Wafer etchers hold their electrode at a steady temperature with a pumped fluorinated fluid (about 1.83 kg/L). Plant engineers need a floor-standing recirculating chiller that cools or heats this fluid, pumps it through the tool, and gives its heat to the plant's cooling water. When the tool is opened, nitrogen at 0.4 MPa drives its fluid back into the chiller, which must hold it. Units run day and night in narrow aisles, in air of 23 °C and 50 % humidity. They are serviced in place, and a failed pump must come out without draining the fluid. Nothing that touches the fluid may rust.

The maker builds industrial cooling equipment. It has machining, welding, sheet-metal, tube, brazing, coating and assembly shops. It buys castings, forgings, extrusions, mouldings, rubber, electronics and catalogue units.

| Item | Target or limit |
|---|---|
| Volume | 400 a year |
| Works cost | up to €12,000 |
| Cooling, heating | 7 kW and 5 kW at −10 °C |
| Set temperature | −15 to 35 °C, held within 0.2 K |
| Delivery | 25 L/min at 0.8 MPa |
| Fluid taken back | 12 L |
| Space, all projections included | 1,350 x 470 x 1,200 mm high |
| Dry mass | up to 310 kg, on wheels |
| Supply | 200 V, three-phase, 60 Hz, 60 A circuit |
| Cooling water | up to 25 °C, 0.7 MPa, 25 L/min |
| Ports, female | fluid 3/4 NPT, water 1/2 NPT, nitrogen 1/4 NPT |
| Floor anchors, existing | eight M8: rows 1,157 apart; in each row two pairs 350 apart, 25 within a pair |
| Internal leak | alarm before 2 L is lost |
| Emergency stop | on the front, shielded from knocks (SEMI S2) |

**Design reasoning**

**What the brief comes down to**

The heat to remove is 7 kW from the tool plus up to 2.2 kW from the pump. With a 7.5 kW compressor, the water takes 16.7 kW. At 25 L/min it warms by 16.7 / (0.417 x 4.18) = 9.6 K, which a water-cooled condenser can use. The anchors limit the length more than the aisle does: the cabinet has to stand between rows 1,157 apart.

**One row between the anchors**

1. *Everything stands in line.* From the rear come the fluid risers, tanks, condenser and compressor, with the electrics on a shelf above the compressor. Side by side, the insulated tank (384) and the compressor (284) need 668 of width, against 470. Stacked, the compressor's top at 718, the tank, and the pump motor over its lid reach about 1,530, against 1,200. The row gives a cabinet of 1,080 x 415 x 1,075.

2. *The evaporator hangs inside the recovery tank.* Outside, it would add its 81 of thickness and two 20 foam faces. The tank could shrink by only 27 in return. The cabinet would grow to about 1,174 and cover the anchors. Inside, it also shares the tank's insulation. The price is that it cannot be replaced alone.

**A pump that lifts out of a full tank**

3. *The pump is immersed, with its motor above the lid.* A pump beside the tank would need a shaft seal under pressure, and shut-off valves or a drained tank at every repair. Here the lip seal sits above the liquid. The outlet is a nose with an O-ring that plugs into a socket in the main tank's floor, so lifting the pump parts the joint. A catalogue 2.2 kW motor and a jaw coupling keep the cost below that of a special canned pump.

4. *It has five stages.* The vanes are 88 across and run at 16.1 m/s at 3,500 rpm. With a head coefficient of 0.41, a stage gives 0.41 x 16.1² / 9.81 = 10.8 m, and five give 54 m, or 0.97 MPa at 1.83 kg/L. Four give 0.78 MPa and miss the target. One impeller for the whole head would be 197 across, with about eleven times the disc drag (5^2.5 / 5).

5. *The floor socket stands on a beam.* At 0.95 MPa, about what the pump gives, the fluid under the 28 nose presses the socket down with 616 mm² x 0.95 = 585 N. A 40 x 15 x 1.5 box tube carries this to the tank's two legs at about 58 MPa, so the thin floor does not have to.

**Heat from the compressor**

6. *Hot gas heats the fluid.* The other loads already draw 32 + 9 + 0.4 + 1.2 = 42.6 A. A 5 kW electric heater adds 14.4 A and leaves 3 A on the circuit. A second stepper valve sends discharge gas straight to the evaporator instead. Blending the two valves also gives fine control near the set point.

7. *Both exchangers use one pressed plate,* 116 x 372. The evaporator has 35 plates, 1.5 m² in all, and the condenser 25. At 60 plates a machine, or 24,000 a year, press tools pay.

**Room for the tool's fluid**

8. *The main tank stands inside a larger sub-tank and overflows into it.* The sub-tank has 9.3 L of room below the main tank and 9.8 L beside it up to the full mark. The evaporator takes 2.3 L of this, and pipes, pump and fittings about 1 L. Another 3.3 L stays below the low switch, which stops the transfer pump. The main tank adds 1.4 L between its full mark and its weir, so about 14 L of room remains.

9. *The gas escapes through a 25 bore vent set to 5 kPa.* The sub-tank is of 2.28 sheet, against 1.52 for the main tank, because it bears this pressure. At a 6 kPa peak I estimate 70 MPa and a bulge of 1.8, still to be tested.

**Base, frame and skin**

10. *The base is one folded 3.04 deck with three welded channels.* Six identical bolted posts carry the rails and shelf. One post pattern and no press tools keep the cost down at 400 a year. The skins are 1.21 thick, apart from the 1.9 rear panel, and the side panels have ribs. Skins of 2.28 would add about 24 kg, seven tenths of the mass in hand.

11. *The compressor floats on rubber.* Its discharge lines loop over the dome. A snubber round the lifting lug stops sway after 1 mm on rubber and 2 mm on steel.

**Leaks and stops**

12. *A pan lies under the tanks and the fluid lines inside the cabinet.* Its sensor looks from 3 above the floor, so it trips at 766 x 346 x 3 = 0.8 L. The tank's side foam overhangs the pan by 18 on each side, and the foam round the lid by 28, so condensate there, or a leak at the lid's edge, would miss a plain pan. Between the posts the pan's side walls therefore rise and end in lips, which reach out by 30 above the side panels' lower ribs and slope back into the pan.

13. *The stop button sits 4.5 below its guard's rim.* It opens both channels of a safety relay, which needs a separate reset.

**Making**

- Frame, tanks and skins are laser-cut and folded, so they need flat patterns and open bends. Tanks, pump body and fluid lines are stainless steel, passivated after welding. Skins are powder-coated.
- Impellers and stage casings, 2,000 a year each, are investment-cast and finish-turned. The impellers are half open, so their vanes can be formed from one side.
- The pump body is welded first. Its bearing, seal and bush seats are bored in line afterwards.
- The motor stool is sand-cast aluminium. The handles are moulded ABS with drafted walls.
- Lines are straight or bent tube, copper for refrigerant and stainless for fluid and water.
- Compressor, motor, transfer pump, valves, sensors, switchgear, castors and feet are bought.

**Assembly**

1. Weld the base; fit castors, feet and pan.
2. Fit the condenser and water lines.
3. Weld main tank, return pipe and evaporator into the sub-tank through its open sides; close and insulate it.
4. Bolt down the tanks. Braze the refrigerant tree, then fit its sensors and foam, slide in the compressor and join its lines.
5. Fit lid, pumps and rear risers.
6. Raise posts, stays and shelf; add the electrical boxes and top rails.
7. Fit the rear panel with its ports, filler and level tube; lay the wiring.
8. Close the sides, front and roof. Fit the floor brackets on site.

**Check against the brief**

- Volume: not shown. Frame, tanks and skins need no dedicated tools, but shop hours for 400 a year must be added up.
- Cost: not costed; to be done before release. The shared post, laser-cut sheet and catalogue motor serve it.
- Cooling, heating, temperature range and stability: to be tested.
- Delivery: to be tested; 0.97 MPa is calculated at the pump, before line losses.
- Fluid taken back: met, about 14 L.
- Space: met, 1,220 long over brackets and filler cap, 448 wide over castors swung outward, and 1,092 high with the feet fully out.
- Mass: met, 276 kg. Four castors bear 69 kg each on average. On an uneven floor two diagonal ones can carry nearly all, (276 + 62) / 2 = 169 kg each, which counts the charge of 22 L and the 12 L taken back from the tool. That would overload castors for 120 kg by two fifths, so these are rated for 180 kg. Half each supposes a central weight. With the compressor forward and the wheels trailing by 28 to one side, one castor may bear more than 180 kg, so the worst load must be worked out and the castors chosen for it.
- Supply: met, 42.6 A of loads on wiring sized for 46 A.
- Water: flow and condensing pressure to be tested.
- Ports: sizes met. Their threads are cut parallel, so taper fittings rely on sealant. NPT is tapered, so this is a miss until all five are taper-tapped.
- Anchors: met, eight 9 mm holes on the given pattern.
- Leak alarm: met on a levelled machine, 0.8 L. The pan's lips also catch what runs off the tank's foam.
- Emergency stop: the shield is met; the SEMI S2 assessment is to be tested.
- Pump removal: met, once the roof is off, the supply cable is untied, and its trough is unscrewed and lifted aside. A hoist must then raise it by about 800 to clear the frame; the site's headroom is to be asked.
- Rust: met by stainless steel, though copper braze also touches the fluid.
- Room air and running time: not shown. The foam's surface must stay above the 12 °C dew point, and the pump's bearing, seal and bush need life sums.

These weak spots stay open:

- The tank lid comes off only after the top frame, and the evaporator only with the tanks. The buyer has yet to say if that counts as service in place.
- The refrigerant circuit has no accumulator, receiver or crankcase heater, so cold starts need testing. Size these parts first, or rule them out by the compressor maker's limits.
- The fan (24 V) and valve steppers (12 V) stay live after a stop, as does the power supply (200 V). Unless SEMI S2 allows it, the stop must cut them too.
- The pan holds 7 L, not the full charge of 22 L. Ask the buyer if the rest may reach the floor.

design.py (build123d, millimetres) builds the pieces and their assembly, and ends with product, the parts list, where each made piece names the folder of its shop programs. Its other words: bodies: what moves as one, the first standing still; joins: how the copies of a body hold; joints: a tree, each at 0 in the pose drawn; order: each copy with the way it comes from, and how far; show: about six seconds of the product at work; yearly: how many are made in a year; spec: the ratings, loads, sizes and flows of such a product; drives: what moves each axis; tools: tool points with their payload; harnesses: wires and cables with their ends, holds and runs, cut to length. Part 1 of 8:

FILE: design.py
"""Water-cooled recirculating thermo-chiller, 8 kW. The control face looks along +x, the service ports along -x."""

from functools import cache
from math import asin, copysign, cos, degrees, radians, sin, sqrt, tan

from build123d import *


X, Y, Z = Vector(1, 0, 0), Vector(0, 1, 0), Vector(0, 0, 1)
SIDES = (-1, 1)  # left (-y) and right (+y)
CUT, UPRIGHT = Mode.SUBTRACT, (Align.CENTER, Align.CENTER, Align.MIN)

# Sheet gauges; every bend has an inside radius of one thickness
T_SKIN, T_TANK, T_BOX, T_FRAME, T_DECK, T_PLATE, T_HEAVY = 1.21, 1.52, 1.9, 2.28, 3.04, 4.76, 6.35
CLEAR = {3: 3.4, 4: 4.5, 5: 5.5, 6: 6.6, 8: 9}
COARSE = {3: 0.5, 4: 0.7, 5: 0.8, 6: 1, 8: 1.25, 12: 1.75, 20: 2.5}
SLIP = 0.1  # a tube's play in a socket that is brazed or welded
EDGE, BURR = 0.5, 0.3  # chamfers: lead-ins, and edges that are only broken
CLINCH_HOLE = {3: 4.2, 4: 5.4, 5: 6.4}  # for self-clinching nuts
FLOAT_HOLE = 9  # lets an M6 stud lie 1.5 off its place, as it may on a weldment

# Threads: major diameter, pitch
NPT_3_4, NPT_1_2, NPT_1_4 = (26.5, 1.814), (21.15, 1.814), (13.55, 1.411)  # ASME B1.20.1, inside, at the gauge plane
G_3_4, RC_3_8, G_3_8, G_1_4 = (26.44, 1.814), (16.66, 1.337), (16.66, 1.337), (13.16, 1.337)  # ISO 228, ISO 7-1
UNION_GAS, UNION_SUCTION = (31.75, 2.117), (44.45, 2.117)  # 1 1/4-12 and 1 3/4-12 UN
CAP_THREAD, FLOAT_THREAD, GLAND_THREAD, STOP_THREAD = (48, 3), (32, 1.5), (50, 1.5), (22, 1)
# Pipe threads are drilled to their minor diameter. The turned ports are parallel at the gauge diameter (NPSC, Rp), and seal on the same taper fittings
PIPE_DRILL = {NPT_3_4: 24, NPT_1_2: 18.653, NPT_1_4: 11.6, G_3_4: 24.209, RC_3_8: 15}  # stock drills; the odd ones are 47/64 and 61/64 inch
METRIC = {m: (m, pitch) for m, pitch in COARSE.items()}
RUN_OUT = 3  # pitches of core hole under a blind thread

# Cabinet
LENGTH, WIDTH, HEIGHT = 1080, 415, 1075
FRONT, REAR, HALF = LENGTH / 2, -LENGTH / 2, WIDTH / 2
SEAM, SEAM_X, SEAM_Z = 0.6, 510, 707
ROOF_EDGE, SKIRT_Z = HEIGHT - 16, 122
FRAME_Y = HALF - T_SKIN
WALL_OUT = REAR + T_SKIN
WALL_IN = WALL_OUT + T_BOX
MIDDLE = (REAR + SEAM_X) / 2
ROOF_SCREW_Z, ROOF_SCREW_Y = HEIGHT - 10, 137
ROOF_SCREW_X = [MIDDLE + k * 480 for k in (-1, 0, 1)]
HANDLE_Z, HANDLE_FACE, HANDLE_HOLE, HANDLE_DEPTH = 762, (108, 31), (100, 25), 18
T_MOULDED, BARB_W, BARB_H, BARB_Z = 2, 12, 0.9, (-9, -T_SKIN - 0.3)  # the barbs allow for the powder coat

# Base and running gear
BASE_Z, DECK_Z, BASE_FRONT = 72, 135, 535
FOOT_SPAN, ANCHOR_SPAN, BRACKET_SPAN, FOOT_TRACK, ANCHOR_PITCH = 987, 1157, 1217, 350, 25
FOOT_M, FOOT_PAD, BRACKET_TOP = 20, 62, 35
FOOT_BOSS_D, FOOT_BOSS_H = 30, 24
CASTOR_SPAN, CASTOR_TRACK, CASTOR_TRAIL, WHEEL_D, WHEEL_W, CASTOR_BOLTS = 800, 340, 28, 50, 28, (60, 42)
BEAM_X = (355, 516)  # a castor beam's edges, from the middle
MID_BEAM_X = (135, 240)
DOUBLER_X, DOUBLER_W = (-38, 104), 58  # the plate over each castor, from the castor's middle
FOOT_OFFSET = ((FOOT_SPAN - CASTOR_SPAN) / 2, (FOOT_TRACK - CASTOR_TRACK) / 2)

# Frame
POST_W, POST_D, RAIL_H = 50, 26, 40
POST_X = (WALL_IN + POST_W / 2, 90, 507)
RAIL_Z = HEIGHT - T_SKIN - RAIL_H
TIE_IN, TAB_PITCH = 15, 20  # screws stand this far in from the frame's side, and this far apart in a post's tab
TIE_Y = FRAME_Y - TIE_IN
SHELF_X = (POST_X[1] + POST_W / 2, POST_X[2] - POST_W / 2)
SHELF_Z, SHELF_SCREW_Z, CROSS_Z, CROSS_H, CROSS_D = 730, 714, 972, 36, 24
SHELF_SPARE_X = (260, 300)  # two spare holes in the shelf's flange
WALL_SCREW_Z, SIDE_SCREW_Z, HOOK_Z = (300, 860), (160, 580, 1005), (185, 925)
FRONT_SCREW_X, LOWER_SCREW_Z, UPPER_SCREW_Z = 520, (215, 620), (760, 990)
RIB_L, HOOK_L, HOOK_IN = 330, 14, (10, 19)

# Front controls: y and z of their middles
DISPLAY_AT, DISPLAY_SIZE = (-115, 954), (104, 131)
NAME_AT, NAME_SIZE = (-83, 762), (172, 60)
BREAKER_AT, KNOB_PLATE, KNOB_SCREWS, KNOB_BOSS, KNOB_BACK = (116.5, 887), 104, 78, 77, -16
STOP_AT, STOP_TRAVEL, GUARD_D = (116.5, 770), 4, 76.4
GAUGE_AT, GAUGE_D, GAUGE_SCREW_Z, DIAL_D, WINDOW_D, WINDOW_SEAT = (-159, 666), 60, (650, 682), 49, 52, 4
DISPLAY_SCREWS, LCD_SIZE, LCD_UP, KEY_PITCH, KEY_DOWN = (88, 115), (76, 26), 30, (26, 24), 24  # under the overlay
SOUNDER_AT, SOUND_HOLE, SOUND_CIRCLE = (26, -53), 2, 6.5  # from the display's middle, and its holes in the overlay
T_BOARD, T_OVERLAY, STANDOFF_L = 1.6, 0.25, 10
BUTTON_H = 9.9  # the keys' switches reach to the overlay, which has to give by little more than their travel

# Rear: y and z of the middles
GLAND_AT, GLAND_L, GLAND_GRIP, GLAND_GASKET, MAINS_D = (150, 1025), 40, 16, (2, 1.6), 30
ENTRY_SCREWS, SCREEN_SCREW = [(79, 1052), (176, 1052), (66, 979), (174, 979)], (65, 1054)
ENTRY_SOCKETS = [(25, 111, 1024), (9, 91, 1024), (15, 69, 1020)]  # D-sub: pins, y, z
LINK_AT, LINK_SIZE = (92, 915), (165, 92)
LINK_SCREWS = [(y, z) for y in (77, -62) for z in (-41, 41)]
LINK_SOCKETS, LINK_STOP, LINK_STOP_SCREW = [(15, 37, 0), (9, -7, -3)], (-55, -3), 10
DSUB = {9: (16.3, 25), 15: (24.7, 33.3), 25: (38.4, 47)}  # IEC 60807-3: shell, screw spacing
DSUB_PITCH, DSUB_BACK, JACK_THREAD, JACK_H, HOOD_EAR, HOOD_L, STOP_SOCKET_BACK = 2.77, 10, (2.6, 0.45), 4.8, 7, 38, 14
STOP_SOCKET_THREAD, STOP_SOCKET_L, STOP_SOCKET_BORE = (19, 1), 12, 14
FAN_AT, FAN_SIZE, FAN_DEPTH, FAN_FLANGE, FAN_SCREWS, FAN_GUARD_H = (-62, 975), 120, 38, 4, 105, 3
INLET_AT, INLET_SLOTS = (0, 680), (4, 8)  # ventilation opening
HATCH_AT, HATCH_OPENING, HATCH_LAP = (-9, 370), (180, 230), 14  # before the flow sensor, the check valve and their nuts
HATCH_SCREWS = (HATCH_OPENING[0] + HATCH_LAP + 2, 150)
FILL_Y, CAP_TOP, CAP_D, CAP_H, FILL_TUBE = -146, (-606, 897), 60, 27, (38, 1.5)
SIGHT_X, SIGHT_Z, SIGHT_D = -597, (384, 511), 19

# Tanks
SUB_X, SUB_Y, SUB_Z, SUB_FLANGE = (-400, 40), 172, (225, 620.4), 15  # low enough to leave 33 between the pump motor's air intake and the roof
T_SUB, VENT_BORE = T_FRAME, 25  # the sub-tank bears the purge gas; its vent passes the 13 L/s that the tool's loop blows down at 1 kPa over its setting
PIPE_FLOAT, PIPE_COLLAR = 1.5, 6  # a pipe from the main tank may lie so far off the middle of its hole; a loose collar, so wide, is welded over the gap
MAIN_X, MAIN_Y, MAIN_Z, OVERFLOW_Z = (-390, -90), 160, (290, 562), 500
RIM_W, FOAM, LID_GASKET, PUMP_GASKET = 20, 20, (3, 2.5), (2, 1.6)  # gaskets: as cut, as squeezed
RIM_TOP = SUB_Z[1] + T_HEAVY
LID_Z = RIM_TOP + LID_GASKET[1]
LID_TOP = LID_Z + T_PLATE
SKID_Y, SKID_BOLT_X, SKID_BOLT_Y, PAD_H, LEG_Y = 160, (-430, 75), 140, 6, 156
PAD_SIZE, PAD_CORNER = (40, 36), 3
BEARER, LEG_L = (40, 15, 1.5), 240
RIM_FOAM, SKID_FOAM, SKID_FOAM_H = 10, 12, 78
PAN_X, PAN_Y, PAN_H, PAN_DRAIN = (-533, 235), 174, 28, (-500, -60)
PAN_TOP, PAN_BOSS_D, PAN_BOSS_L, LEAK_LUG, LEAK_GAP = DECK_Z + T_SKIN, 23, 22, 1.5, 3
PAN_LIP, PAN_LIP_SLOPE = (204, 64), 20  # a lip's outer edge from the middle, and its bend over the deck; it clears the side panels' lower ribs
PAN_OUTLET, PAN_OUTLET_HOLE, PAN_ELBOW_L, PAN_EXTENSION_L = (PAN_DRAIN[1], 98), 26, 24, 30  # the pan empties through its floor, and out through the base's rear skirt
PUMP_AT, TRANSFER_AT, FUSE_AT, RELIEF_AT = (-250, 30), (-25, 75), (-290, -105), (-120, 135)
MAIN_FLOAT_AT, SUB_FLOAT_AT, SPOUT_X, TRANSFER_SPOUT_X = (-205, -120), (-25, -12), -150, -125
MAIN_LEVELS, SUB_LEVELS, FUSE_Z = (405, 440, 485), (250, 480), 382  # main tank: pump stop, 100 over the intake; low and full, both within the sight tube
PUMP_Z = LID_TOP + PUMP_GASKET[1]

# Circulating pump, from the underside of its plate
# Five impellers, 88 over their vanes, at 3500 rpm and a head coefficient of 0.41 give 54 m: 0.97 MPa in fluid of 1.83 kg/L.
# It draws 13 above the tank's floor and lifts through the stages to its head, from which a leg leads down into a socket.
STAGES, STAGE_H, STAGE_TOP, STAGE_D, STAGE_SPIGOT, STAGE_BORE, STAGE_LIP, STAGE_WEB = 5, 20, -220, 112, 108, 104, 1.5, (5, 7.5)
STAGE_BOTTOM = STAGE_TOP - STAGES * STAGE_H
IMPELLER_D, EYE_D, HUB_D, SHROUD, BACK_RIB_H, VANES, VANE_TOP = 90, 38, 20, (10, 12), 1.6, 6, STAGE_H - T_BOX - 0.8
VANE_ROOT, IMPELLER_VANES, RETURN_VANES = 0.8, (EYE_D - 2, IMPELLER_D - 4.5, -70), (EYE_D + 4, 96, -60)  # inner and outer diameter, wrap
SHAFT_D, SEAT_D, END_D, DRIVE_D, DRIVE_FLAT, SHAFT_M, JOURNAL_D = 25, 17, 15, 14, 6, 12, 20
SHAFT_TOP, END_Z, CONE_Z, DRIVE_Z, SHAFT_TIP = 71, 43, (-122, -114), STAGE_BOTTOM + 6, STAGE_BOTTOM - 9
SEAT_PRESS, DRIVE_PLAY, JOURNAL_PLAY, HUB_PLAY, UNDERCUT, SHAFT_RELIEF = 0.01, 0.04, 0.25, 0.6, 1.5, 3.5  # pressed in and at 40 C, the bush closes by 0.15
BEARING_D, BEARING_Z, BEARING_H, SEAL_D, SEAL_Z = 47, 10, 22.2, 35, 1  # bearing 3303, lip seal 25 x 35 x 7
BEARING_TOP, BEARING_THREAD, BEARING_NUT = BEARING_Z + BEARING_H, (SEAT_D, 1), (28, 7.6)
BUSH_D, BUSH_Z, BUSH_FLANGE, BUSH_PIN, BUSH_PIN_Z = 28, (66, 90), (36, 2), (3, 18), 80
PUMP_PLATE_D, PUMP_PLATE_H, PUMP_BOLTS, PUMP_HOLE, PUMP_BOSS_D, PUMP_BOSS_H = 216, 8, 190, 140, 124, 34
TIE_CIRCLE, FLANGE_D, INLET_H, INLET_D = 124, 136, 11, 54
HEAD_FLANGE, HEAD_H, HEAD_BORE, HEAD_PORT_Z, HEAD_SEAT = 10, 87, 44, 52, 24
COLUMN, COLUMN_L, PUMP_LEG, LEG_SLOT = (60, 3), -STAGE_TOP - HEAD_H, 83, 32
COLUMN_HOLES = [(19, 16, Y * s) for s in SIDES] + [(6, COLUMN_L - 30, X)]  # ways out for what passes the bush, and vent: diameter, height, way
SOCKET_AT, PUMP_SEAT, PUMP_SOCKET_D, PUMP_SOCKET_NECK, SUMP_Z = (PUMP_AT[0] - PUMP_LEG, PUMP_AT[1]), 15, 42, 36, -12
PUMP_SOCKET_FOOT = SUMP_Z - 5
NOSE_D, NOSE_L, NOSE_SEAT, NOSE_GROOVE, NOSE_RING_Z, NOSE_TIP = 28, 26, 18, 23.2, 8, MAIN_Z[0] - 13
STOOL_H, STOOL_FOOT, STOOL_HEAD, STOOL_WAIST, STOOL_BORE, STOOL_EYE, STOOL_FILLET = 103, 10, 12, 88, 74, 41, 4
STOOL_BOLTS, STOOL_SLOT, STOOL_SLOT_Z, STOOL_FLOOR = 108, (68, 10), 44.5, (11, 11.8)  # the floor falls from the eye to the slot
MOTOR_FACE, MOTOR_BOLTS, MOTOR_SPIGOT, MOTOR_RECESS, MOTOR_SHAFT = 140, 115, 95, 3.5, 24  # IEC 90 B14 face
COUPLING_Z, COUPLING_L, KEY_Z, KEY_L, KEY_W, KEY_DEPTH, SET_SCREW_Z = 46, 66, 58, 20, 5, 3, (12, 54)
TRANSFER_FLANGE, TRANSFER_BOLTS, TRANSFER_HOLE, TRANSFER_NECK, TRANSFER_SPOUT_Z, TRANSFER_SEAT = 100, 84, 64, 44, PUMP_Z + 50, 24
FLANGE_FOAMS = {"Pump foam": (PUMP_PLATE_D, PUMP_BOSS_D, PUMP_BOLTS, 6, 18), "Transfer foam": (TRANSFER_FLANGE, TRANSFER_NECK, TRANSFER_BOLTS, 4, 22)}

# Plate heat exchangers
PLATE_W, PLATE_L, PLATE_CORNER, T_FOIL, RIDGE_H, PLATE_SKIRT, T_COVER = 116, 372, 24, 0.61, 1.52, 5, 3.04
PLATE_PITCH = T_FOIL + RIDGE_H
RIDGES, RIDGE_PITCH, RIDGE_W, RIDGE_SLOPE, CHEVRON = 19, 14, 3, 35, 25
END_RIDGES = [(128, 17), (142, 9), (156, 7), (170, 10), (-152, 9), (-166, 7)]  # the herringbone runs on between the ports: tip, reach
DIMPLES = [(0, 179.5), (0, -178)] + [(s * x, y) for x, y in ((10, -178), (18, -138), (42, -133), (51, -127), (51, -140)) for s in SIDES]
PORT_X, PORT_Y, PORT_D, PORT_LAND, STUB_D, STUB_SPIGOT, SOCKET = 32, 160, 26, 38, 34, 31, 12
EVAPORATOR_AT, EVAPORATOR_PLATES = (-55, -103, 422), 35
CONDENSER_AT, CONDENSER_PLATES = (130, 110, 350), 25
SHORT_STUB, LONG_STUB = 22, 56
CONDENSER_FACE = CONDENSER_AT[0] + CONDENSER_PLATES * PLATE_PITCH + T_COVER
CONDENSER_STUD_Z, CONDENSER_BOLTS = (270, 430), [(212, 70), (212, 102)]

# Compressor and refrigerant lines. Discharge and bypass swing over the dome, so that the compressor may sway on its mounts
COMPRESSOR_X, SHELL_D, DOME_D, COMPRESSOR_FEET, MOUNT_H = 375, 270, 284, 220, 20
COMPRESSOR_Z = DECK_Z + MOUNT_H
DISCHARGE_Z, INJECTION_Z, SUCTION_Z, SPUD_X, UNION_SEAT = 635, 545, 450, 205, 185
DISCHARGE_TEE, LOOP_X, DROP_X = Vector(325, 70, 706), (118, 410), 265
LIFTING_LUG, SNUBBER_DROP, SNUBBER_PAD, SNUBBER_PLAY = (32, 4), 22, (56, 30, 6), (1, 2)  # the lug's play to the rubber, and to the steel
SNUBBER_SCREWS, SNUBBER_HOLE = [(COMPRESSOR_X + s * 20, 40) for s in SIDES], 7.5  # centred on the lug before they are tightened
GAS, LIQUID, INJECTION, SUCTION, CAPILLARY = (19.05, 1.2), (12.7, 1), (6.35, 0.8), (28.58, 1.5), (2.5, 0.7)  # diameter, wall
TEE_SEAT, VALVE_SEAT, VALVE_NECK, MOUTH, NEEDLE_LIFT, VALVE_TAIL = 12, 22, 18, 10, 3, 9.52
SADDLE_FLOOR, SUCTION_X = 2, (96, 228)  # from a line's skin to the floor of a saddle's socket; the suction loop's two ends
VALVE_X, VALVE_Y, COOLING_Z, LIQUID_TEE_X, INJECTION_X = 135, -70, 330, 205, 180
CLIP_BAND, CLIP_LINING, CLIP_REACH = 0.6, 1.4, 9  # DIN 3016; the reach counts from the pipe's skin to the screw
CLIP_WALL, CLIP_TAB = CLIP_BAND + CLIP_LINING, 2 * CLIP_BAND
RISER_X, DRYER_D, DRYER_L = 245, 58, 140
DRYER_AT = (CONDENSER_FACE + T_FRAME + CLIP_WALL + DRYER_D / 2, CONDENSER_AT[1] - CLIP_REACH - DRYER_D / 2, 330)
VALVE_PLATE_Y, VALVE_CLIP_Z = VALVE_Y - LIQUID[0] / 2 - CLIP_WALL, INJECTION_Z + 26
INJECTION_Y = VALVE_PLATE_Y + CLIP_WALL + VALVE_NECK / 2
VALVE_CLIP_X = (VALVE_X + LIQUID[0] / 2 + CLIP_REACH, INJECTION_X + VALVE_NECK / 2 + CLIP_REACH)
STAY_AT, STAY_SIZE, STAY_PLATE_X = (SHELF_X[0], VALVE_PLATE_Y - T_FRAME, 503), (45, 44), 150
STAY_STUD = (155, 390)  # on the back of the condenser
STAY_SCREW_Z, STUD_SCREW_Z = (tuple(z + s * TAB_PITCH / 2 for s in SIDES) for z in (STAY_AT[2], STAY_STUD[1]))
COIL_X, COIL_R, COIL_PITCH, COIL_TURNS = 440, 20, 3, 4
WRAP, WRAP_LIFT, SPUD_TAP = (CAPILLARY[0] + 2, 1), 5, Vector(SPUD_X + 24, -12, DISCHARGE_Z)
WELL, WELL_L, JACKET, JACKET_L = (7.94, 0.8), 30, (SUCTION[0] + 38.4, 19), 50
TAP_Z = {"switch": 250, "sensor": 295, "water": 340, "gauge": 385}
TAP_WAY = Vector(cos(radians(30)), sin(radians(30)), 0)

# Fluid, water and gas lines
FLUID, WATER, DRAIN, SMALL, PURGE = (22, 1.5), (16, 1), (12, 1), (10, 1), (6.35, 0.9)
LEVEL, LEVEL_HOLE = (SMALL[0], 2), 28  # the level gauge hangs on these pipes; with their slit grommets pulled, the panel comes off over the pipes' nuts
LOW_PORT, HIGH_PORT = EVAPORATOR_AT[2] - PORT_Y, EVAPORATOR_AT[2] + PORT_Y
COLD_Y, WARM_Y, RETURN_Y, OUTLET_Y = EVAPORATOR_AT[1] - PORT_X, EVAPORATOR_AT[1] + PORT_X, -78, PUMP_AT[1]
WATER_Z, WATER_HIGH = CONDENSER_AT[2] - PORT_Y, CONDENSER_AT[2] + PORT_Y
HOT_Y, WATER_IN_Y, WATER_OUT_Y, WATER_X = CONDENSER_AT[1] + PORT_X, CONDENSER_AT[1] - PORT_X, 10, 87
WATER_VALVE_L, WATER_LIFT, PURGE_LIFT = 60, 13, 5
SADDLE_X, SADDLE_Y, SADDLE_W, SADDLE_TOP = 20, (0, 108), 24, WATER_Z - WATER[0] / 2 - CLIP_WALL
SADDLE_SCREWS = [(SADDLE_X, y + WATER[0] / 2 + CLIP_REACH) for y in (WATER_IN_Y, WATER_OUT_Y)]
STACK_X, ELBOW_SEAT, RISER_L, INLINE_L, BLOCK, SPACER = -490, 20, 90, 80, 50, 6
CHECK_VALVE_D, FERRULE_NUT, NUT_ROOM = 40, 16, 36
SHELL_DRAFT, SHELL_ROUND, BLOCK_SHELL_ROUND = 2, 6, 4
ELBOW_SHELL, BLOCK_SHELL, TEE_SHELL = 50, 43, 33  # moulded foam: how far each shell reaches along its pipes
INLINE_Z = LOW_PORT + ELBOW_SEAT + RISER_L
BLOCK_Z = INLINE_Z + INLINE_L + RISER_L - SOCKET + BLOCK / 2
BLOCK_BACK = WALL_IN + SPACER - STACK_X
BLOCK_SCREWS, SPACER_HOLE, ADAPTER_HOLE = [(-18, -18), (18, 18)], 35, 38
MAIN_DRAIN, MAIN_DRAIN_Z, PURGE_Z = (-370, -136), 246, 770
DRAINS = [(MAIN_DRAIN[1], MAIN_DRAIN_Z), (125, 240)]  # of the main tank and the sub-tank: y, z
BULKHEAD_SEAT, BULKHEAD_L, BULKHEAD_HEX, BULKHEAD_PITCH = WALL_IN + 10, 22, 8, 1.5
BULKHEADS = {"Water port": (WATER, NPT_1_2, 30, 36), "Drain port": (DRAIN, RC_3_8, 24, 30), "Purge port": (PURGE, NPT_1_4, 20, 24)}  # tube, port, thread, flats
KEEPER_RIM, KEEPER_PLAY = 12, 0.5
ORIFICES, ORIFICE_L = {PURGE: 1.5}, 2  # passes 90 L/min of nitrogen at 0.4 MPa, which the relief valve lets out of the tanks at its setting, 5 kPa
# Fluid that warms up between the check valve and a shut supply valve passes to the return block, which is always open to the tank
RELIEF_OUT, RELIEF_SOCKET, RELIEF_BORE, POPPET_SEAT, POPPET_LIFT = 23, 12, 4, 17, 2
STUBS = {
    "Fluid stub": (FLUID, SHORT_STUB), "Feed stub": (LIQUID, LONG_STUB), "Suction stub": (SUCTION, LONG_STUB),
    "Water stub": (WATER, SHORT_STUB), "Liquid stub": (LIQUID, SHORT_STUB), "Gas stub": (GAS, SHORT_STUB),
}
BLOCK_TAPS, GALLERY_D, GALLERY_L = {"Outlet block": (X, Z, Y, -Y), "Return block": (X, Z)}, 22, 12 - BLOCK_BACK  # the ways in which G 1/4 ports look
ADAPTER_Z, ADAPTER_COLLAR, ADAPTER_FLATS, ADAPTER_BORE = (-16, 42), (34, 14), 36, 18
ADAPTER_NECK, RING_SEAT, RING_SEAT_L = 23.4, 28.2, 4  # an O-ring 23 x 3 between the adapter's neck and the block's counterbore is squeezed by a fifth
TAP_DEPTH = {NPT_3_4: 16, NPT_1_2: 15, NPT_1_4: 12, G_3_4: 19, RC_3_8: 13, G_1_4: 12.5, METRIC[5]: 10, METRIC[6]: 12}


def grid(width, height, centre=(0, 0)):
    """The four corners of a rectangle."""
    return [(centre[0] + i * width / 2, centre[1] + j * height / 2) for i in SIDES for j in SIDES]


def circle(d, count, start=0, centre=(0, 0)):
    """Even places on a bolt circle."""
    turns = [radians(start + k * 360 / count) for k in range(count)]
    return [(centre[0] + d / 2 * cos(a), centre[1] + d / 2 * sin(a)) for a in turns]


STOP_TABS, STOP_SOCKET_PINS = [(x, s * 4.5) for x in (-6, 0, 6) for s in SIDES], circle(7, 4)
FAN_BOLTS = grid(FAN_SCREWS, FAN_SCREWS, FAN_AT)
FEET = grid(FOOT_SPAN, FOOT_TRACK, (MIDDLE, 0))
CASTORS = grid(CASTOR_SPAN, CASTOR_TRACK, (MIDDLE, 0))
MOUNTS = grid(COMPRESSOR_FEET, COMPRESSOR_FEET, (COMPRESSOR_X, 0))
SKID_BOLTS = [(x, s * SKID_BOLT_Y) for x in SKID_BOLT_X for s in SIDES]
POST_BOLTS = [(x + k * TAB_PITCH / 2, s * TIE_Y) for x in POST_X for s in SIDES for k in SIDES]
DECK_NUTS = {6: POST_BOLTS + CONDENSER_BOLTS, 8: SKID_BOLTS + MOUNTS}
PUMP_BOLT_HOLES = circle(PUMP_BOLTS, 6, 30)
PUMP_STUDS, TRANSFER_STUDS = circle(PUMP_BOLTS, 6, 30, PUMP_AT), circle(TRANSFER_BOLTS, 4, 45, TRANSFER_AT)  # welded on, so that no hole passes the gaskets
LID_BOLTS = [(x, s * (SUB_Y + RIM_W / 2)) for x in range(-380, 21, 100) for s in SIDES]
LID_BOLTS += [(x, y) for x in (SUB_X[0] - RIM_W / 2, SUB_X[1] + RIM_W / 2) for y in (-100, 0, 100)]

# The filler runs at 45 degrees from the lid to its cap
FILL_WAY = Vector(-1, 0, 1).normalized()
FILL_FOOT = Vector(sum(CAP_TOP) - LID_TOP, FILL_Y, LID_TOP)
FILL_L = (CAP_TOP[1] - LID_TOP) * sqrt(2)
FILL_WALL_Z = sum(CAP_TOP) - WALL_OUT
FILL_STUB_L, FILL_GAP, FILL_HOSE_L, COLLAR_H, CAP_CROWN, CAP_SEAL = 90, 10, 70, 36, 7, (2, 1.6)
FILL_SCREWS, COLLAR_NECK, CAP_RELIEF = grid(59, 64), 16, 6
CHUTE_L, CHUTE_SLOPE = 95, 30  # under the lid a pipe leads on into the main tank
CHUTE_WAY = (-Z).rotate(Axis.X, CHUTE_SLOPE)
COLLAR_AT = FILL_L - CAP_CROWN - CAP_SEAL[1] - COLLAR_H

# Electrical boxes
POWER_BOX = ((420, 478), (-176, 176), (SHELF_Z, 1052))
CONTROL_BOX = ((130, 400), (-50, 20), POWER_BOX[2])
POWER_FACE, CONTROL_FACE = POWER_BOX[0][0] + T_BOX, CONTROL_BOX[1][1] - T_BOX
POWER_BOLTS, CONTROL_BOLTS = grid(24, 290, (452, 0)), [(x, -38) for x in (165, 365)]
POWER_RAIL, CONTROL_RAIL, DIN_L, DIN_SCREWS, DIN_H = (-52, 925), (265, 802), 236, 200, 7.5
BREAKER_SCREWS, BREAKER_SEAT, BREAKER_DEPTH, DRIVE_SCREWS = [(-15, 56), (15, -56)], 36, 68, [(15, 54), (-15, -54)]
BREAKER_W, BREAKER_H, POLE_PITCH, POLE_UP, POLE_DEPTH = 90, 196, 30, 28, 10
COVER_SCREWS, CASE_SCREWS, COVER_SINK, CASE_SINK = grid(2 * POLE_PITCH, 130), grid(82, 100), 2.5, 2
SUPPLY_AT, SUPPLY_SIZE, SUPPLY_SCREWS, EARTH_AT, EARTH_SCREWS = (-30, 760), (160, 40, 97), 172, (-70, 1035), 188
EARTH_FRONT_Y, EARTH_BACK_Y, T_LUG = (5, -20, -80), tuple(range(-150, -93, 14)), 1  # lugs on the bar, and behind the box
INTERLOCK_AT, INTERLOCK_TABS, INTERLOCK_BACK, INTERLOCK_TRAVEL = (513, -50, 1032), [(-5, 0), (5, 0)], 22, 2
INTERLOCK_SCREWS, PLUNGER_L = [(465, INTERLOCK_AT[1] + s * TAB_PITCH / 2) for s in SIDES], FRONT - T_SKIN - INTERLOCK_AT[0]
GEAR = {  # on the rails: how far from the rail's middle; width, height, depth, poles
    "Compressor contactor-1": (81, 55, 80, 100, 3), "Pump contactor-1": (30, 45, 76, 84, 3), "Pump protector-1": (-19.5, 52.5, 80, 72, 3),
    "Control protector-1": (-64.5, 35, 80, 72, 2), "Control protector-2": (-100.5, 35, 80, 72, 2),
    "Terminal strip-1": (-50, 132, 56, 48, 22), "Relay-1": (30, 16, 76, 68, 4), "Relay-2": (50, 16, 76, 68, 4), "Safety relay-1": (90, 35, 90, 68, 6),
}
POWER_GEAR, CONTROL_GEAR, SHOULDER, ENTRY_BACK, OVERLOAD_H, COIL_ENTRY = list(GEAR)[:5], list(GEAR)[5:], 0.7, 10, 52, 20
CONTROLLER_AT, CONTROLLER_SIZE = (265, 978), (220, 120)
CONTROLLER_SCREWS = [(x, z) for x in (-104, 0, 104) for z in (-54, 54)]
DUCT_AT, DUCT_W, DUCT_H, CABLE_HOLE = (265, 888), 30, 40, 40
TROUGH = ((-505, 414), (124, 176), (CROSS_Z + CROSS_H / 2, CROSS_Z + CROSS_H / 2 + 40))
MAINS_Z = TROUGH[2][0] + 2 + MAINS_D / 2
CROSS_X = (POST_X[0] + POST_W / 2, POST_X[1] - POST_W / 2)
CROSS_TAP, CROSS_EARTH_Y, RAIL_EARTH_X = 15, 45, 370
TROUGH_SCREWS = [(CROSS_X[0] + CROSS_TAP, GLAND_AT[0]), (CROSS_X[1] - CROSS_TAP, GLAND_AT[0])]
POWER_SCREWS = [(p[0] + s * pitch / 2, p[1]) for p, pitch in ((POWER_RAIL, DIN_SCREWS), (SUPPLY_AT, SUPPLY_SCREWS)) for s in SIDES]
CONTROL_SCREWS = [(p[0] + s * DIN_SCREWS / 2, p[1]) for p in (CONTROL_RAIL, DUCT_AT) for s in SIDES]
EARTH_FIXINGS = [(EARTH_AT[0] + s * EARTH_SCREWS / 2, EARTH_AT[1]) for s in SIDES]
BREAKER_FIXINGS = [(BREAKER_AT[0] + y, BREAKER_AT[1] + z) for y, z in BREAKER_SCREWS]
BOX_STAY_X, BOX_STAY_Z, BOX_STAY_H = (450, 468), SIDE_SCREW_Z[2], 30
STRAP_AT, STRAP_PITCH = (410, -15), (60, TAB_PITCH)
STRAP_SCREWS = grid(*STRAP_PITCH, STRAP_AT)
POWER_HOLES, SHELF_HOLES = [(140, 1018), (-78, 998), (-146, 825), (-146, 762)], [(335, -172), (170, -110)]
COMPRESSOR_GLAND, MOTOR_GLAND, TRANSFER_GLAND = (-40, -165, 355), (128, 0, 85), (52, 0, 122)  # on the terminal boxes
WIRE_RAIL_Y, WIRE_RAIL_W, WIRE_RAIL_Z, RAIL_TIE_X = -172, 16, (WALL_SCREW_Z[1], SIDE_SCREW_Z[2]), range(30, -406, -145)
TROUGH_TIE_X, MOUNT_SIZE, MOUNT_TOP, BOX_MOUNT_Y, BOX_ROOF = range(-425, 276, 140), 19, 4.5, -38, POWER_BOX[2][1] - T_BOX
PANEL_PLUG = (528, -45, 860)  # all wires of the upper front panel part here
TIE_MOUNTS = {  # what each sticks on, where, the way it looks, and the way its bundle runs
    **{name: ("Shelf", (*p, SHELF_Z), Z, X) for name, p in (("shelf inner", (300, -75)), ("shelf front", (370, -75)), ("shelf middle", (280, -145)), ("shelf rear", (140, -155)))},
    "shelf corner": ("Shelf", (140, -68, SHELF_Z), Z, Y),
    **{name: ("Shelf", (SHELF_X[0], y, SHELF_SCREW_Z), -X, Y) for name, y in (("edge left", -65), ("edge right", 25))},
    **{f"panel {name}": ("Upper front panel", (FRONT - T_SKIN, *p), -X, along) for name, p, along in (("plug", (PANEL_PLUG[1], 925), Z), ("middle", (-5, 890), Z), ("foot", (40, 805), Y))},
    **{name: ("Shelf", (*p, SHELF_Z - T_BOX), -Z, Y) for name, p in (("under left", (190, -20)), ("under right", (160, 120)))},
    "pan": ("Drain pan", (212, -30, PAN_TOP), Z, Y),
    **{name: ("Power box", (POWER_BOX[0][0], *p), -X, Z) for name, p in (("back left", (-160, 950)), ("back middle", (-122, 950)), ("back foot", (-78, 810)), ("back top", (-78, 930)))},
    "power roof": ("Power box", (465, -100, BOX_ROOF), -Z, X),
    **{name: ("Control box", (x, BOX_MOUNT_Y, BOX_ROOF), -Z, X) for name, x in (("roof front", 255), ("roof rear", 212))},
    **{name: ("Control box", (CONTROL_BOX[0][0] + T_BOX, BOX_MOUNT_Y, z), X, Z) for name, z in (("cheek top", 965), ("cheek foot", 850))},
    "cheek front": ("Control box", (CONTROL_BOX[0][1] - T_BOX, BOX_MOUNT_Y, 985), -X, Y),
    "cheek outer": ("Control box", (CONTROL_BOX[0][0], 0, 810), -X, Z),
    **{name: ("Rear panel", (WALL_IN, *p), X, Y) for name, p in (("wall corner", (-70, WIRE_RAIL_Z[0])), ("wall right", (75, 600)))},
    **{name: ("Rear panel", (WALL_IN, -20, z), X, Z) for name, z in (("wall top", 750), ("wall middle", 630), ("wall foot", 500))},
    **{name: ("Post-4", (SHELF_X[0], TIE_Y, z), X, Z) for name, z in (("post top", 615), ("post middle", 475), ("post foot", 335))},
    **{name: ("Cross rail", (CROSS_X[0] + 14, y, TROUGH[2][0]), Z, Y) for name, y in (("cross left", -110), ("cross right", 10))},
}

# Each coated panel has a welded tab, from which a lead goes to an earth screw of its own
EARTH_TAB_L, EARTH_TAB_H = 12, 10
EARTH_TABS = {  # where, the way the panel's inside looks, the way the tab points
    "Left panel": ((215, -FRAME_Y, WALL_SCREW_Z[1]), Y, -Z),
    "Right panel": ((215, FRAME_Y, WALL_SCREW_Z[1]), -Y, -Z),
    "Rear panel": ((WALL_IN, 130, 800), X, Z),
    "Lower front panel": ((FRONT - T_SKIN, 110, 480), -X, Z),
    "Top panel": ((-40, -CROSS_EARTH_Y, HEIGHT - T_SKIN), -Z, Y),
    "Upper front panel": ((FRONT - T_SKIN, EARTH_FRONT_Y[1], 1000), -X, Y),
}

# The controller's plugs, each with its nets from pin 1 on; no two have the same number of pins
PHASES, DISPLAY_PLUG, RESET_PLUG, RESET_NETS = "ABCD", (-28, 57), (30, 57), ["BOTH_OPEN", "RESET_BACK"]
CONTROLLER_PLUGS = {
    "power": ["+24V_IN", "GND"],
    "valves": [net for valve in ("COOL", "HOT", "INJECT") for net in ("+12V", *(f"{valve}_{phase}" for phase in PHASES))],
    "refrigerant": ["+5V", "HIGH_P", "GND", "+5V", "LOW_P", "GND", "SUCTION_T", "GND", "HOT_T", "GND", "+24V", "LEAK", "GND", "GND"],
    "coils": ["COMPRESSOR", "PUMP", "TRANSFER", "PURGE", "SAFE", "FUSE_OK", "PRESSURE_OK", "COMPRESSOR_OK", "PUMP_OK"],
    "display": ["+5V", "GND", "TO_DISPLAY", "FROM_DISPLAY"],
    "fluid": ["PT_FEED", "OUT_HI", "OUT_LO", "PT_LINK", "PT_LINK", "BACK_HI", "BACK_LO", "PT_DRAIN", "+24V", "FLUID_P", "+24V", "FLOW", "GND"],
    "levels": ["MAIN_EMPTY", "MAIN_LOW", "MAIN_FULL", "GND", "SUB_LOW", "SUB_FULL", "GND"],
    "fan": ["+24V", "FAN", "STALL"],
    "remote": ["SET_POINT", "READ_BACK", "GND", "START", "RECOVER", "COMMON", "RUNNING", "ALARM", "GND", "BUS_B", "BUS_A"],
    "link": ["GND", "BUS_B", "BUS_A", "READY", "UNIT_COMMON", "ENABLE"],
}

# Pipe routes: corner points from socket to socket
EVAPORATOR_BACK = EVAPORATOR_AT[0] - T_COVER - SHORT_STUB + SOCKET
EVAPORATOR_FRONT = EVAPORATOR_AT[0] + EVAPORATOR_PLATES * PLATE_PITCH + T_COVER + LONG_STUB - SOCKET
CONDENSER_BACK, CONDENSER_FRONT = CONDENSER_AT[0] - T_COVER - SHORT_STUB + SOCKET, CONDENSER_FACE + SHORT_STUB - SOCKET
GAUGE_BACK = SHELF_X[1]
GAUGE_SEAT, COIL_Y = GAUGE_BACK - 8, GAUGE_AT[0] + COIL_TURNS * COIL_PITCH
CAPILLARY_SEAT = LIQUID[0] / 2 + SADDLE_FLOOR
PURGE_VALVE_Z = BLOCK_Z + BLOCK / 2 + 60
CAPILLARY_X, CAPILLARY_Y, CAPILLARY_Z = CONDENSER_FACE + WRAP_LIFT, 112, SHELF_Z - T_BOX - WRAP_LIFT
ROUTE = {
    "discharge loop": [(UNION_SEAT, 0, DISCHARGE_Z), (LOOP_X[0], 0, DISCHARGE_Z), (LOOP_X[0], 120, DISCHARGE_Z), DISCHARGE_TEE - X * 60, DISCHARGE_TEE - X * TEE_SEAT],
    "discharge": [DISCHARGE_TEE + X * TEE_SEAT, (LOOP_X[1], DISCHARGE_TEE.Y, DISCHARGE_TEE.Z), (LOOP_X[1], 188, 690), (DROP_X, HOT_Y, 675), (DROP_X, HOT_Y, WATER_HIGH), (CONDENSER_FRONT, HOT_Y, WATER_HIGH)],
    "bypass": [DISCHARGE_TEE - Y * TEE_SEAT, DISCHARGE_TEE - Y * 150, (260, -165, 680), (VALVE_X, -165, DISCHARGE_Z), (VALVE_X, VALVE_Y - VALVE_SEAT, DISCHARGE_Z)],
    "liquid riser": [(CONDENSER_FRONT, HOT_Y, WATER_Z), (RISER_X, HOT_Y, WATER_Z), (RISER_X, HOT_Y, 455), (*DRYER_AT[:2], 455), (*DRYER_AT[:2], DRYER_AT[2] + DRYER_L / 2)],
    "liquid": [(*DRYER_AT[:2], DRYER_AT[2] - DRYER_L / 2), (*DRYER_AT[:2], 205), (LIQUID_TEE_X, 0, 205), (LIQUID_TEE_X, 0, COOLING_Z - TEE_SEAT)],
    "cooling": [(VALVE_X, 0, COOLING_Z - VALVE_SEAT), (VALVE_X, 0, LOW_PORT), (VALVE_X, VALVE_Y + TEE_SEAT, LOW_PORT)],
    "feed": [(VALVE_X, VALVE_Y - TEE_SEAT, LOW_PORT), (VALVE_X, COLD_Y, LOW_PORT), (EVAPORATOR_FRONT, COLD_Y, LOW_PORT)],
    "injection feed": [(LIQUID_TEE_X, 0, COOLING_Z + TEE_SEAT), (LIQUID_TEE_X, 0, 380), (INJECTION_X, INJECTION_Y, 380), (INJECTION_X, INJECTION_Y, INJECTION_Z - VALVE_SEAT)],
    "injection": [(INJECTION_X, INJECTION_Y + VALVE_SEAT, INJECTION_Z), (INJECTION_X, -15, INJECTION_Z), (INJECTION_X, -15, 590), (INJECTION_X, 75, 590), (95, 75, 590),
                  (95, 75, INJECTION_Z), (95, 0, INJECTION_Z), (SPUD_X + MOUTH, 0, INJECTION_Z)],
    "suction": [(EVAPORATOR_FRONT, COLD_Y, HIGH_PORT), *((SUCTION_X[1], COLD_Y, z) for z in (HIGH_PORT, SUCTION_Z)), *((SUCTION_X[0], y, SUCTION_Z) for y in (COLD_Y, 0)), (UNION_SEAT, 0, SUCTION_Z)],
    "water capillary": [(RISER_X, HOT_Y + CAPILLARY_SEAT, TAP_Z["water"]), (RISER_X, 176, TAP_Z["water"]), (WATER_X, 176, TAP_Z["water"]), (WATER_X, WATER_IN_Y + 62, TAP_Z["water"])],
    "gauge capillary": [(RISER_X - CAPILLARY_SEAT, HOT_Y, TAP_Z["gauge"]), (CAPILLARY_X, HOT_Y, TAP_Z["gauge"]), (CAPILLARY_X, HOT_Y, 455), (CAPILLARY_X, CAPILLARY_Y, 490), (CAPILLARY_X, CAPILLARY_Y, 550),
                        (205, 150, CAPILLARY_Z), (235, -100, CAPILLARY_Z), (405, COIL_Y, CAPILLARY_Z), (405, COIL_Y, GAUGE_AT[1]), (COIL_X, COIL_Y, GAUGE_AT[1])],
    "water out": [(WATER_X, WATER_IN_Y, TAP_Z["water"] - WATER_VALVE_L / 2), (WATER_X, WATER_IN_Y, 270), (WATER_X, WATER_OUT_Y, WATER_Z), (BULKHEAD_SEAT, WATER_OUT_Y, WATER_Z)],
    # The fluid passes under the main tank and enters the evaporator at the top, against the refrigerant
    "return": [(STACK_X + ELBOW_SEAT, RETURN_Y, LOW_PORT), (-300, RETURN_Y, LOW_PORT), (-202, 20, LOW_PORT), (-40, 20, LOW_PORT), (-40, 20, HIGH_PORT),
               (-160, 36, HIGH_PORT), (-160, WARM_Y, HIGH_PORT), (EVAPORATOR_BACK, WARM_Y, HIGH_PORT)],
    "pump leg": [*((PUMP_AT[0] - r, PUMP_AT[1], PUMP_Z + STAGE_TOP + HEAD_PORT_Z) for r in (HEAD_SEAT, PUMP_LEG)), (*SOCKET_AT, NOSE_TIP + NOSE_SEAT)],
    "transfer spout": [(TRANSFER_AT[0] - TRANSFER_SEAT, TRANSFER_AT[1], TRANSFER_SPOUT_Z), (TRANSFER_SPOUT_X, TRANSFER_AT[1], TRANSFER_SPOUT_Z), (TRANSFER_SPOUT_X, TRANSFER_AT[1], 552)],
    "main drain": [(*MAIN_DRAIN, MAIN_Z[0] + T_TANK), (*MAIN_DRAIN, MAIN_DRAIN_Z), (BULKHEAD_SEAT, *DRAINS[0])],
    "purge": [(STACK_X, OUTLET_Y, PURGE_VALVE_Z + 25), (STACK_X, OUTLET_Y, PURGE_Z), (BULKHEAD_SEAT, OUTLET_Y, PURGE_Z)],
    "relief": [(STACK_X + BLOCK / 2 + RELIEF_OUT, y, BLOCK_Z + z) for y, z in ((OUTLET_Y, RELIEF_SOCKET), (OUTLET_Y, BLOCK), (RETURN_Y, BLOCK), (RETURN_Y, RELIEF_SOCKET))],
}
BEND_R = {SUCTION: 43, GAS: 38, LIQUID: 25, INJECTION: 15, CAPILLARY: 12, FLUID: 33, WATER: 32, DRAIN: 24, SMALL: 20, PURGE: 15}

JACKET_AT, HOT_PROBE = Vector(134, COLD_Y, HIGH_PORT), Vector(LOOP_X[0], 38.5, DISCHARGE_Z)

# Each branch of a refrigerant line stands in the socket of a saddle, which is brazed over the hole
SADDLES = {  # the line, the branch's tail, the bore, the body's diameter, and the height of its foot over the line's axis
    "Liquid saddle": (LIQUID, INJECTION[0], 4, 16, 2), "Capillary saddle": (LIQUID, CAPILLARY[0], 1.8, 12, 4.5), "Gas saddle": (GAS, VALVE_TAIL, 7.5, 20, 5),
    "Sensor saddle": (SUCTION, INJECTION[0], 4, 20, 12), "Service saddle": (SUCTION, VALVE_TAIL, 7.5, 20, 12),
}
TAPS = {  # the route, the saddle, where on the line's axis, the way the branch looks, and the way the line runs
    "low sensor": ("suction", "Sensor saddle", Vector(SUCTION_X[0], COLD_Y / 2, SUCTION_Z), Z, Y),
    "low service": ("suction", "Service saddle", Vector(sum(SUCTION_X) / 2, COLD_Y, SUCTION_Z), -Y, X),
    "high service": ("discharge", "Gas saddle", Vector(DROP_X, HOT_Y, 570), Y, Z),
    "safety": ("discharge", "Gas saddle", Vector(DROP_X, HOT_Y, 615), TAP_WAY, Z),
    **{name: ("liquid riser", f"{kind} saddle", Vector(RISER_X, HOT_Y, TAP_Z[name]), way, Z)
       for name, kind, way in (("switch", "Liquid", TAP_WAY), ("sensor", "Liquid", TAP_WAY), ("water", "Capillary", Y), ("gauge", "Capillary", -X))},
}


# ---------------------------------------------------------------- features


def at(point, way=Z, across=None):
    """A place whose z runs along way and whose x runs along across."""
    way = Vector(way)
    return Plane(Vector(point), across or (Y if abs(way.X) > 0.5 and not way.Y else X if not way.X else Z), way).location


def block(xs, ys, zs, mode=Mode.ADD):
    """A box between three pairs of coordinates."""
    with Locations((sum(xs) / 2, sum(ys) / 2, sum(zs) / 2)):
        Box(*(abs(b - a) for a, b in (xs, ys, zs)), mode=mode)


def slab(width, height, zs, centre=(0, 0), corner=0, mode=Mode.ADD):
    """A rectangle about a centre, between two heights."""
    with BuildSketch(Plane.XY.offset(zs[0])) as outline, Locations(centre):
        RectangleRounded(width, height, corner) if corner else Rectangle(width, height)
    extrude(outline.sketch, zs[1] - zs[0], mode=mode)


def rods(d, starts, way, length, mode=Mode.ADD):
    """Cylinders that run from each start along way."""
    with Locations(*(at(start, way) for start in starts)):
        Cylinder(d / 2, length, align=UPRIGHT, mode=mode)


def holes(d, starts, way, depth):
    rods(d, starts, way, depth, CUT)


def pierce(d, places, zs):
    """Holes along z between two heights."""
    holes(d, [(x, y, zs[0]) for x, y in places], Z, zs[1] - zs[0])


def hexagon(flats, start, way, length, mode=Mode.ADD):
    with BuildSketch(Plane(at(start, way))) as outline:
        RegularPolygon(flats / 2, 6, major_radius=False)
    extrude(outline.sketch, length, mode=mode)


def turned(*profile, rounds=(), mode=Mode.ADD):
    """Revolves (diameter, z) corners about z; a third number chamfers its corner; rounds: (corner's index, radius)."""
    corners = [(d / 2, z) for d, z, *_ in profile]
    with BuildSketch(Plane.XZ) as section:
        Polygon(*corners, align=None)
        for corner, (_, _, *size) in zip(corners, profile):
            if size:
                chamfer(section.vertices().sort_by_distance(corner)[0], *size)
        for index, radius in rounds:
            fillet(section.vertices().sort_by_distance(corners[index])[0], radius)
    revolve(section.sketch, Axis.Z, mode=mode)


def core_of(thread):
    """The tap drill: for a straight thread, the stock drill that lies nearest one pitch under it."""
    core = thread[0] - thread[1] + 0.01
    return PIPE_DRILL.get(thread) or (round(core, 1) if core < 13 else round(2 * core) / 2)


def point_of(d):
    """The length of a 140 degree drill's point."""
    return d / 2 * tan(radians(20))


def drilled(d, starts, way, depth):
    """Blind holes that end in the drill's point."""
    holes(d, starts, way, depth)
    with Locations(*(at(Vector(start) + way * depth, way) for start in starts)):
        Cone(d / 2, 0, point_of(d), align=UPRIGHT, mode=CUT)


def tapped(thread, starts, way):
    """Countersunk threads over their core holes."""
    d, pitch = thread
    drilled(core_of(thread), starts, way, TAP_DEPTH[thread] + RUN_OUT * pitch)
    holes(d, starts, way, TAP_DEPTH[thread])
    with Locations(*(at(start, way) for start in starts)):
        Cone(d / 2 + EDGE, d / 2, EDGE, align=UPRIGHT, mode=CUT)


def stepped(start, *steps, mode=Mode.ADD):
    """A stepped shaft or bore along z from start; each step is (diameter, where it ends)."""
    profile, z = [(0, start)], start
    for d, end in steps:
        profile += [(d, z), (d, end)]
        z = end
    turned(*profile, (0, z), mode=mode)


def folded(box, t, web, flanges):
    """Sheet that lines a box: the web on one face ("+Z"), and flanges {face: depth} bent from it. Corners close to 0.2 over a relief."""
    def face(name):
        return "XYZ".index(name[1]), int(name[0] + "1")

    axes, (w, outward) = (X, Y, Z), face(web)
    skin = box[w][outward > 0]
    flat = [[lo + 2 * t * ("-" + a in flanges), hi - 2 * t * ("+" + a in flanges)] for a, (lo, hi) in zip("XYZ", box)]
    flat[w] = [skin, skin - outward * t]
    block(*flat)
    for name, depth in flanges.items():
        f, side = face(name)
        e = 3 - w - f
        centre = axes[w] * (skin - outward * 2 * t) + axes[f] * flat[f][side > 0] + axes[e] * flat[e][0]
        with BuildSketch(Plane(centre, axes[f] * side, (axes[f] * side).cross(axes[w] * outward))) as bend:
            Circle(2 * t)
            Circle(t, mode=CUT)
            Rectangle(2 * t, 2 * t, align=Align.MIN, mode=Mode.INTERSECT)
        extrude(bend.sketch, flat[e][1] - flat[e][0], dir=axes[e])
        leg = [None] * 3
        leg[w] = (skin - outward * 2 * t, skin - outward * depth)
        leg[f] = (box[f][side > 0], box[f][side > 0] - side * t)
        leg[e] = (flat[e][0] - (t - 0.2) * ("-" + "XYZ"[e] in flanges), flat[e][1] + (t - 0.2) * ("+" + "XYZ"[e] in flanges))
        block(*leg)


def all_round(web, depth):
    """Four flanges of one depth."""
    return {sign + a: depth for a in "XYZ" if a != web[1] for sign in "-+"}


def bent(route, tube, radius, *onward):
    """A tube (diameter, wall) swept along a route and the edges that follow it; the route's first point is the piece's origin."""
    points = [Vector(p) - Vector(route[0]) for p in route]
    with BuildLine() as path:
        FilletPolyline(*points, radius=radius)
        add(onward)
    with BuildSketch(Plane(points[0], z_dir=points[1])) as section:
        Circle(tube[0] / 2)
        Circle(tube[0] / 2 - tube[1], mode=CUT)
    sweep(section.sketch, path.line)


def gland(d, start, way):
    """A cable gland on a unit's terminal box, as long as it is wide."""
    hexagon(d + 2, start, way, d / 4)
    rods(d, [start], way, d)


def bore_of(tube):
    return tube[0] - 2 * tube[1]


# ---------------------------------------------------------------- standard parts

PAN_HEAD = {2.6: (4.5, 1.7), 3: (5.6, 2.4), 4: (8, 3.1), 5: (9.5, 3.7)}
SEMS_HEAD = {3: (5.5, 2, 6, 0.5, 0.7), 4: (7, 2.6, 8, 0.8, 1), 5: (9, 3.3, 10, 1, 1.3)}  # JIS B 1188: head and its height, washer and its thickness, spring washer
CAP_HEAD = {5: (8.5, 4), 6: (10, 5)}
HEX_HEAD = {6: (10, 4), 8: (13, 5.3)}
WELD_NUT = {6: (11, 5, 8), 8: (14, 6.5, 10.5)}  # DIN 929: flats, height, pilot
CLINCH_BODY = {3: (6.3, 1.5), 4: (7.9, 2), 5: (8.7, 2)}
LOCK_NUT = {3: (5.5, 2.4, 4), 4: (7, 3.2, 5), 5: (8, 4.7, 6.2)}  # flats, hexagon's height, whole height
SPRING_WASHER = {6: (12.2, 1.5), 8: (15.4, 2)}  # JIS B 1251


def cross_recess(m, top, depth):
    for size in ((m, m / 5), (m / 5, m)):
        slab(*size, (top - depth, top), mode=CUT)


@cache
def make_pan_screw(m, length):
    d, h = PAN_HEAD[m]
    with BuildPart() as screw:
        turned((0, -length), (m, -length), (m, 0), (d, 0), (d, 0.45 * h), (0.6 * d, h), (0, h))
        cross_recess(m, h, 0.6 * h)
    return screw.part


@cache
def make_sems_screw(m, length):
    """A pan head over a captive spring washer and plain washer, which bears on z = 0."""
    d, h, washer, plain, spring = SEMS_HEAD[m]
    neck = plain + spring
    with BuildPart() as screw:
        stepped(neck - length, (m, 0), (washer, plain), (d - 0.4, neck))
        turned((0, neck), (d, neck), (d, neck + 0.45 * h), (0.7 * d, neck + h), (0, neck + h))
        cross_recess(m, neck + h, 0.6 * h)
    return screw.part


@cache
def make_cap_screw(m, length):
    d, key = CAP_HEAD[m]
    with BuildPart() as screw:
        stepped(-length, (m, 0), (d, m))
        hexagon(key, (0, 0, m), -Z, 0.55 * m, CUT)
    return screw.part


@cache
def make_bolt(m, length):
    flats, h = HEX_HEAD[m]
    with BuildPart() as bolt:
        stepped(-length, (m, 0))
        hexagon(flats, (0, 0, 0), Z, h)
    return bolt.part


@cache
def make_sems_bolt(plain, m, length):
    """A bolt or cap screw over a captive spring washer, which bears on z = 0."""
    (d, t), bolt = SPRING_WASHER[m], plain(m, length)
    with BuildPart() as sems:
        stepped(0, (d, t))
        with Locations((0, 0, t)):
            add(bolt)
    return sems.part


@cache
def make_flange_nut():
    with BuildPart() as nut:
        turned((0, 0), (14.2, 0), (14.2, 1.1), (12, 1.7), (0, 1.7))
        hexagon(10, (0, 0, 0), Z, 6)
        stepped(0, (6, 6), mode=CUT)
    return nut.part


@cache
def make_set_screw():
    with BuildPart() as screw:
        stepped(-8, (5, 0))
        hexagon(2.5, (0, 0, 0), -Z, 3, CUT)
    return screw.part


@cache
def make_nut(m, flats, height):
    with BuildPart() as nut:
        hexagon(flats, (0, 0, 0), Z, height)
        stepped(0, (m, height), mode=CUT)
    return nut.part


@cache
def make_ring(bore, outside, height):
    """Bearing rings, standoffs and other plain rings."""
    with BuildPart() as ring:
        turned((bore, 0), (outside, 0), (outside, height), (bore, height))
    return ring.part


@cache
def make_tube(tube, length):
    """A sawn length of tube (diameter, wall)."""
    with BuildPart() as piece:
        with BuildSketch():
            Circle(tube[0] / 2)
            Circle(bore_of(tube) / 2, mode=CUT)
        extrude(amount=length)
    return piece.part


def branch_holes(name):
    """Diameter, place and way of each hole in a route's wall."""
    return [(SADDLES[saddle][2], point, way) for route, saddle, point, way, _ in TAPS.values() if route == name]


def make_pipe(name, tube):
    """A bent tube with its branch holes."""
    with BuildPart() as pipe:
        bent(ROUTE[name], tube, BEND_R[tube])
        for d, point, way in branch_holes(name):
            holes(d, [point - Vector(ROUTE[name][0])], way, tube[0])
    return pipe.part
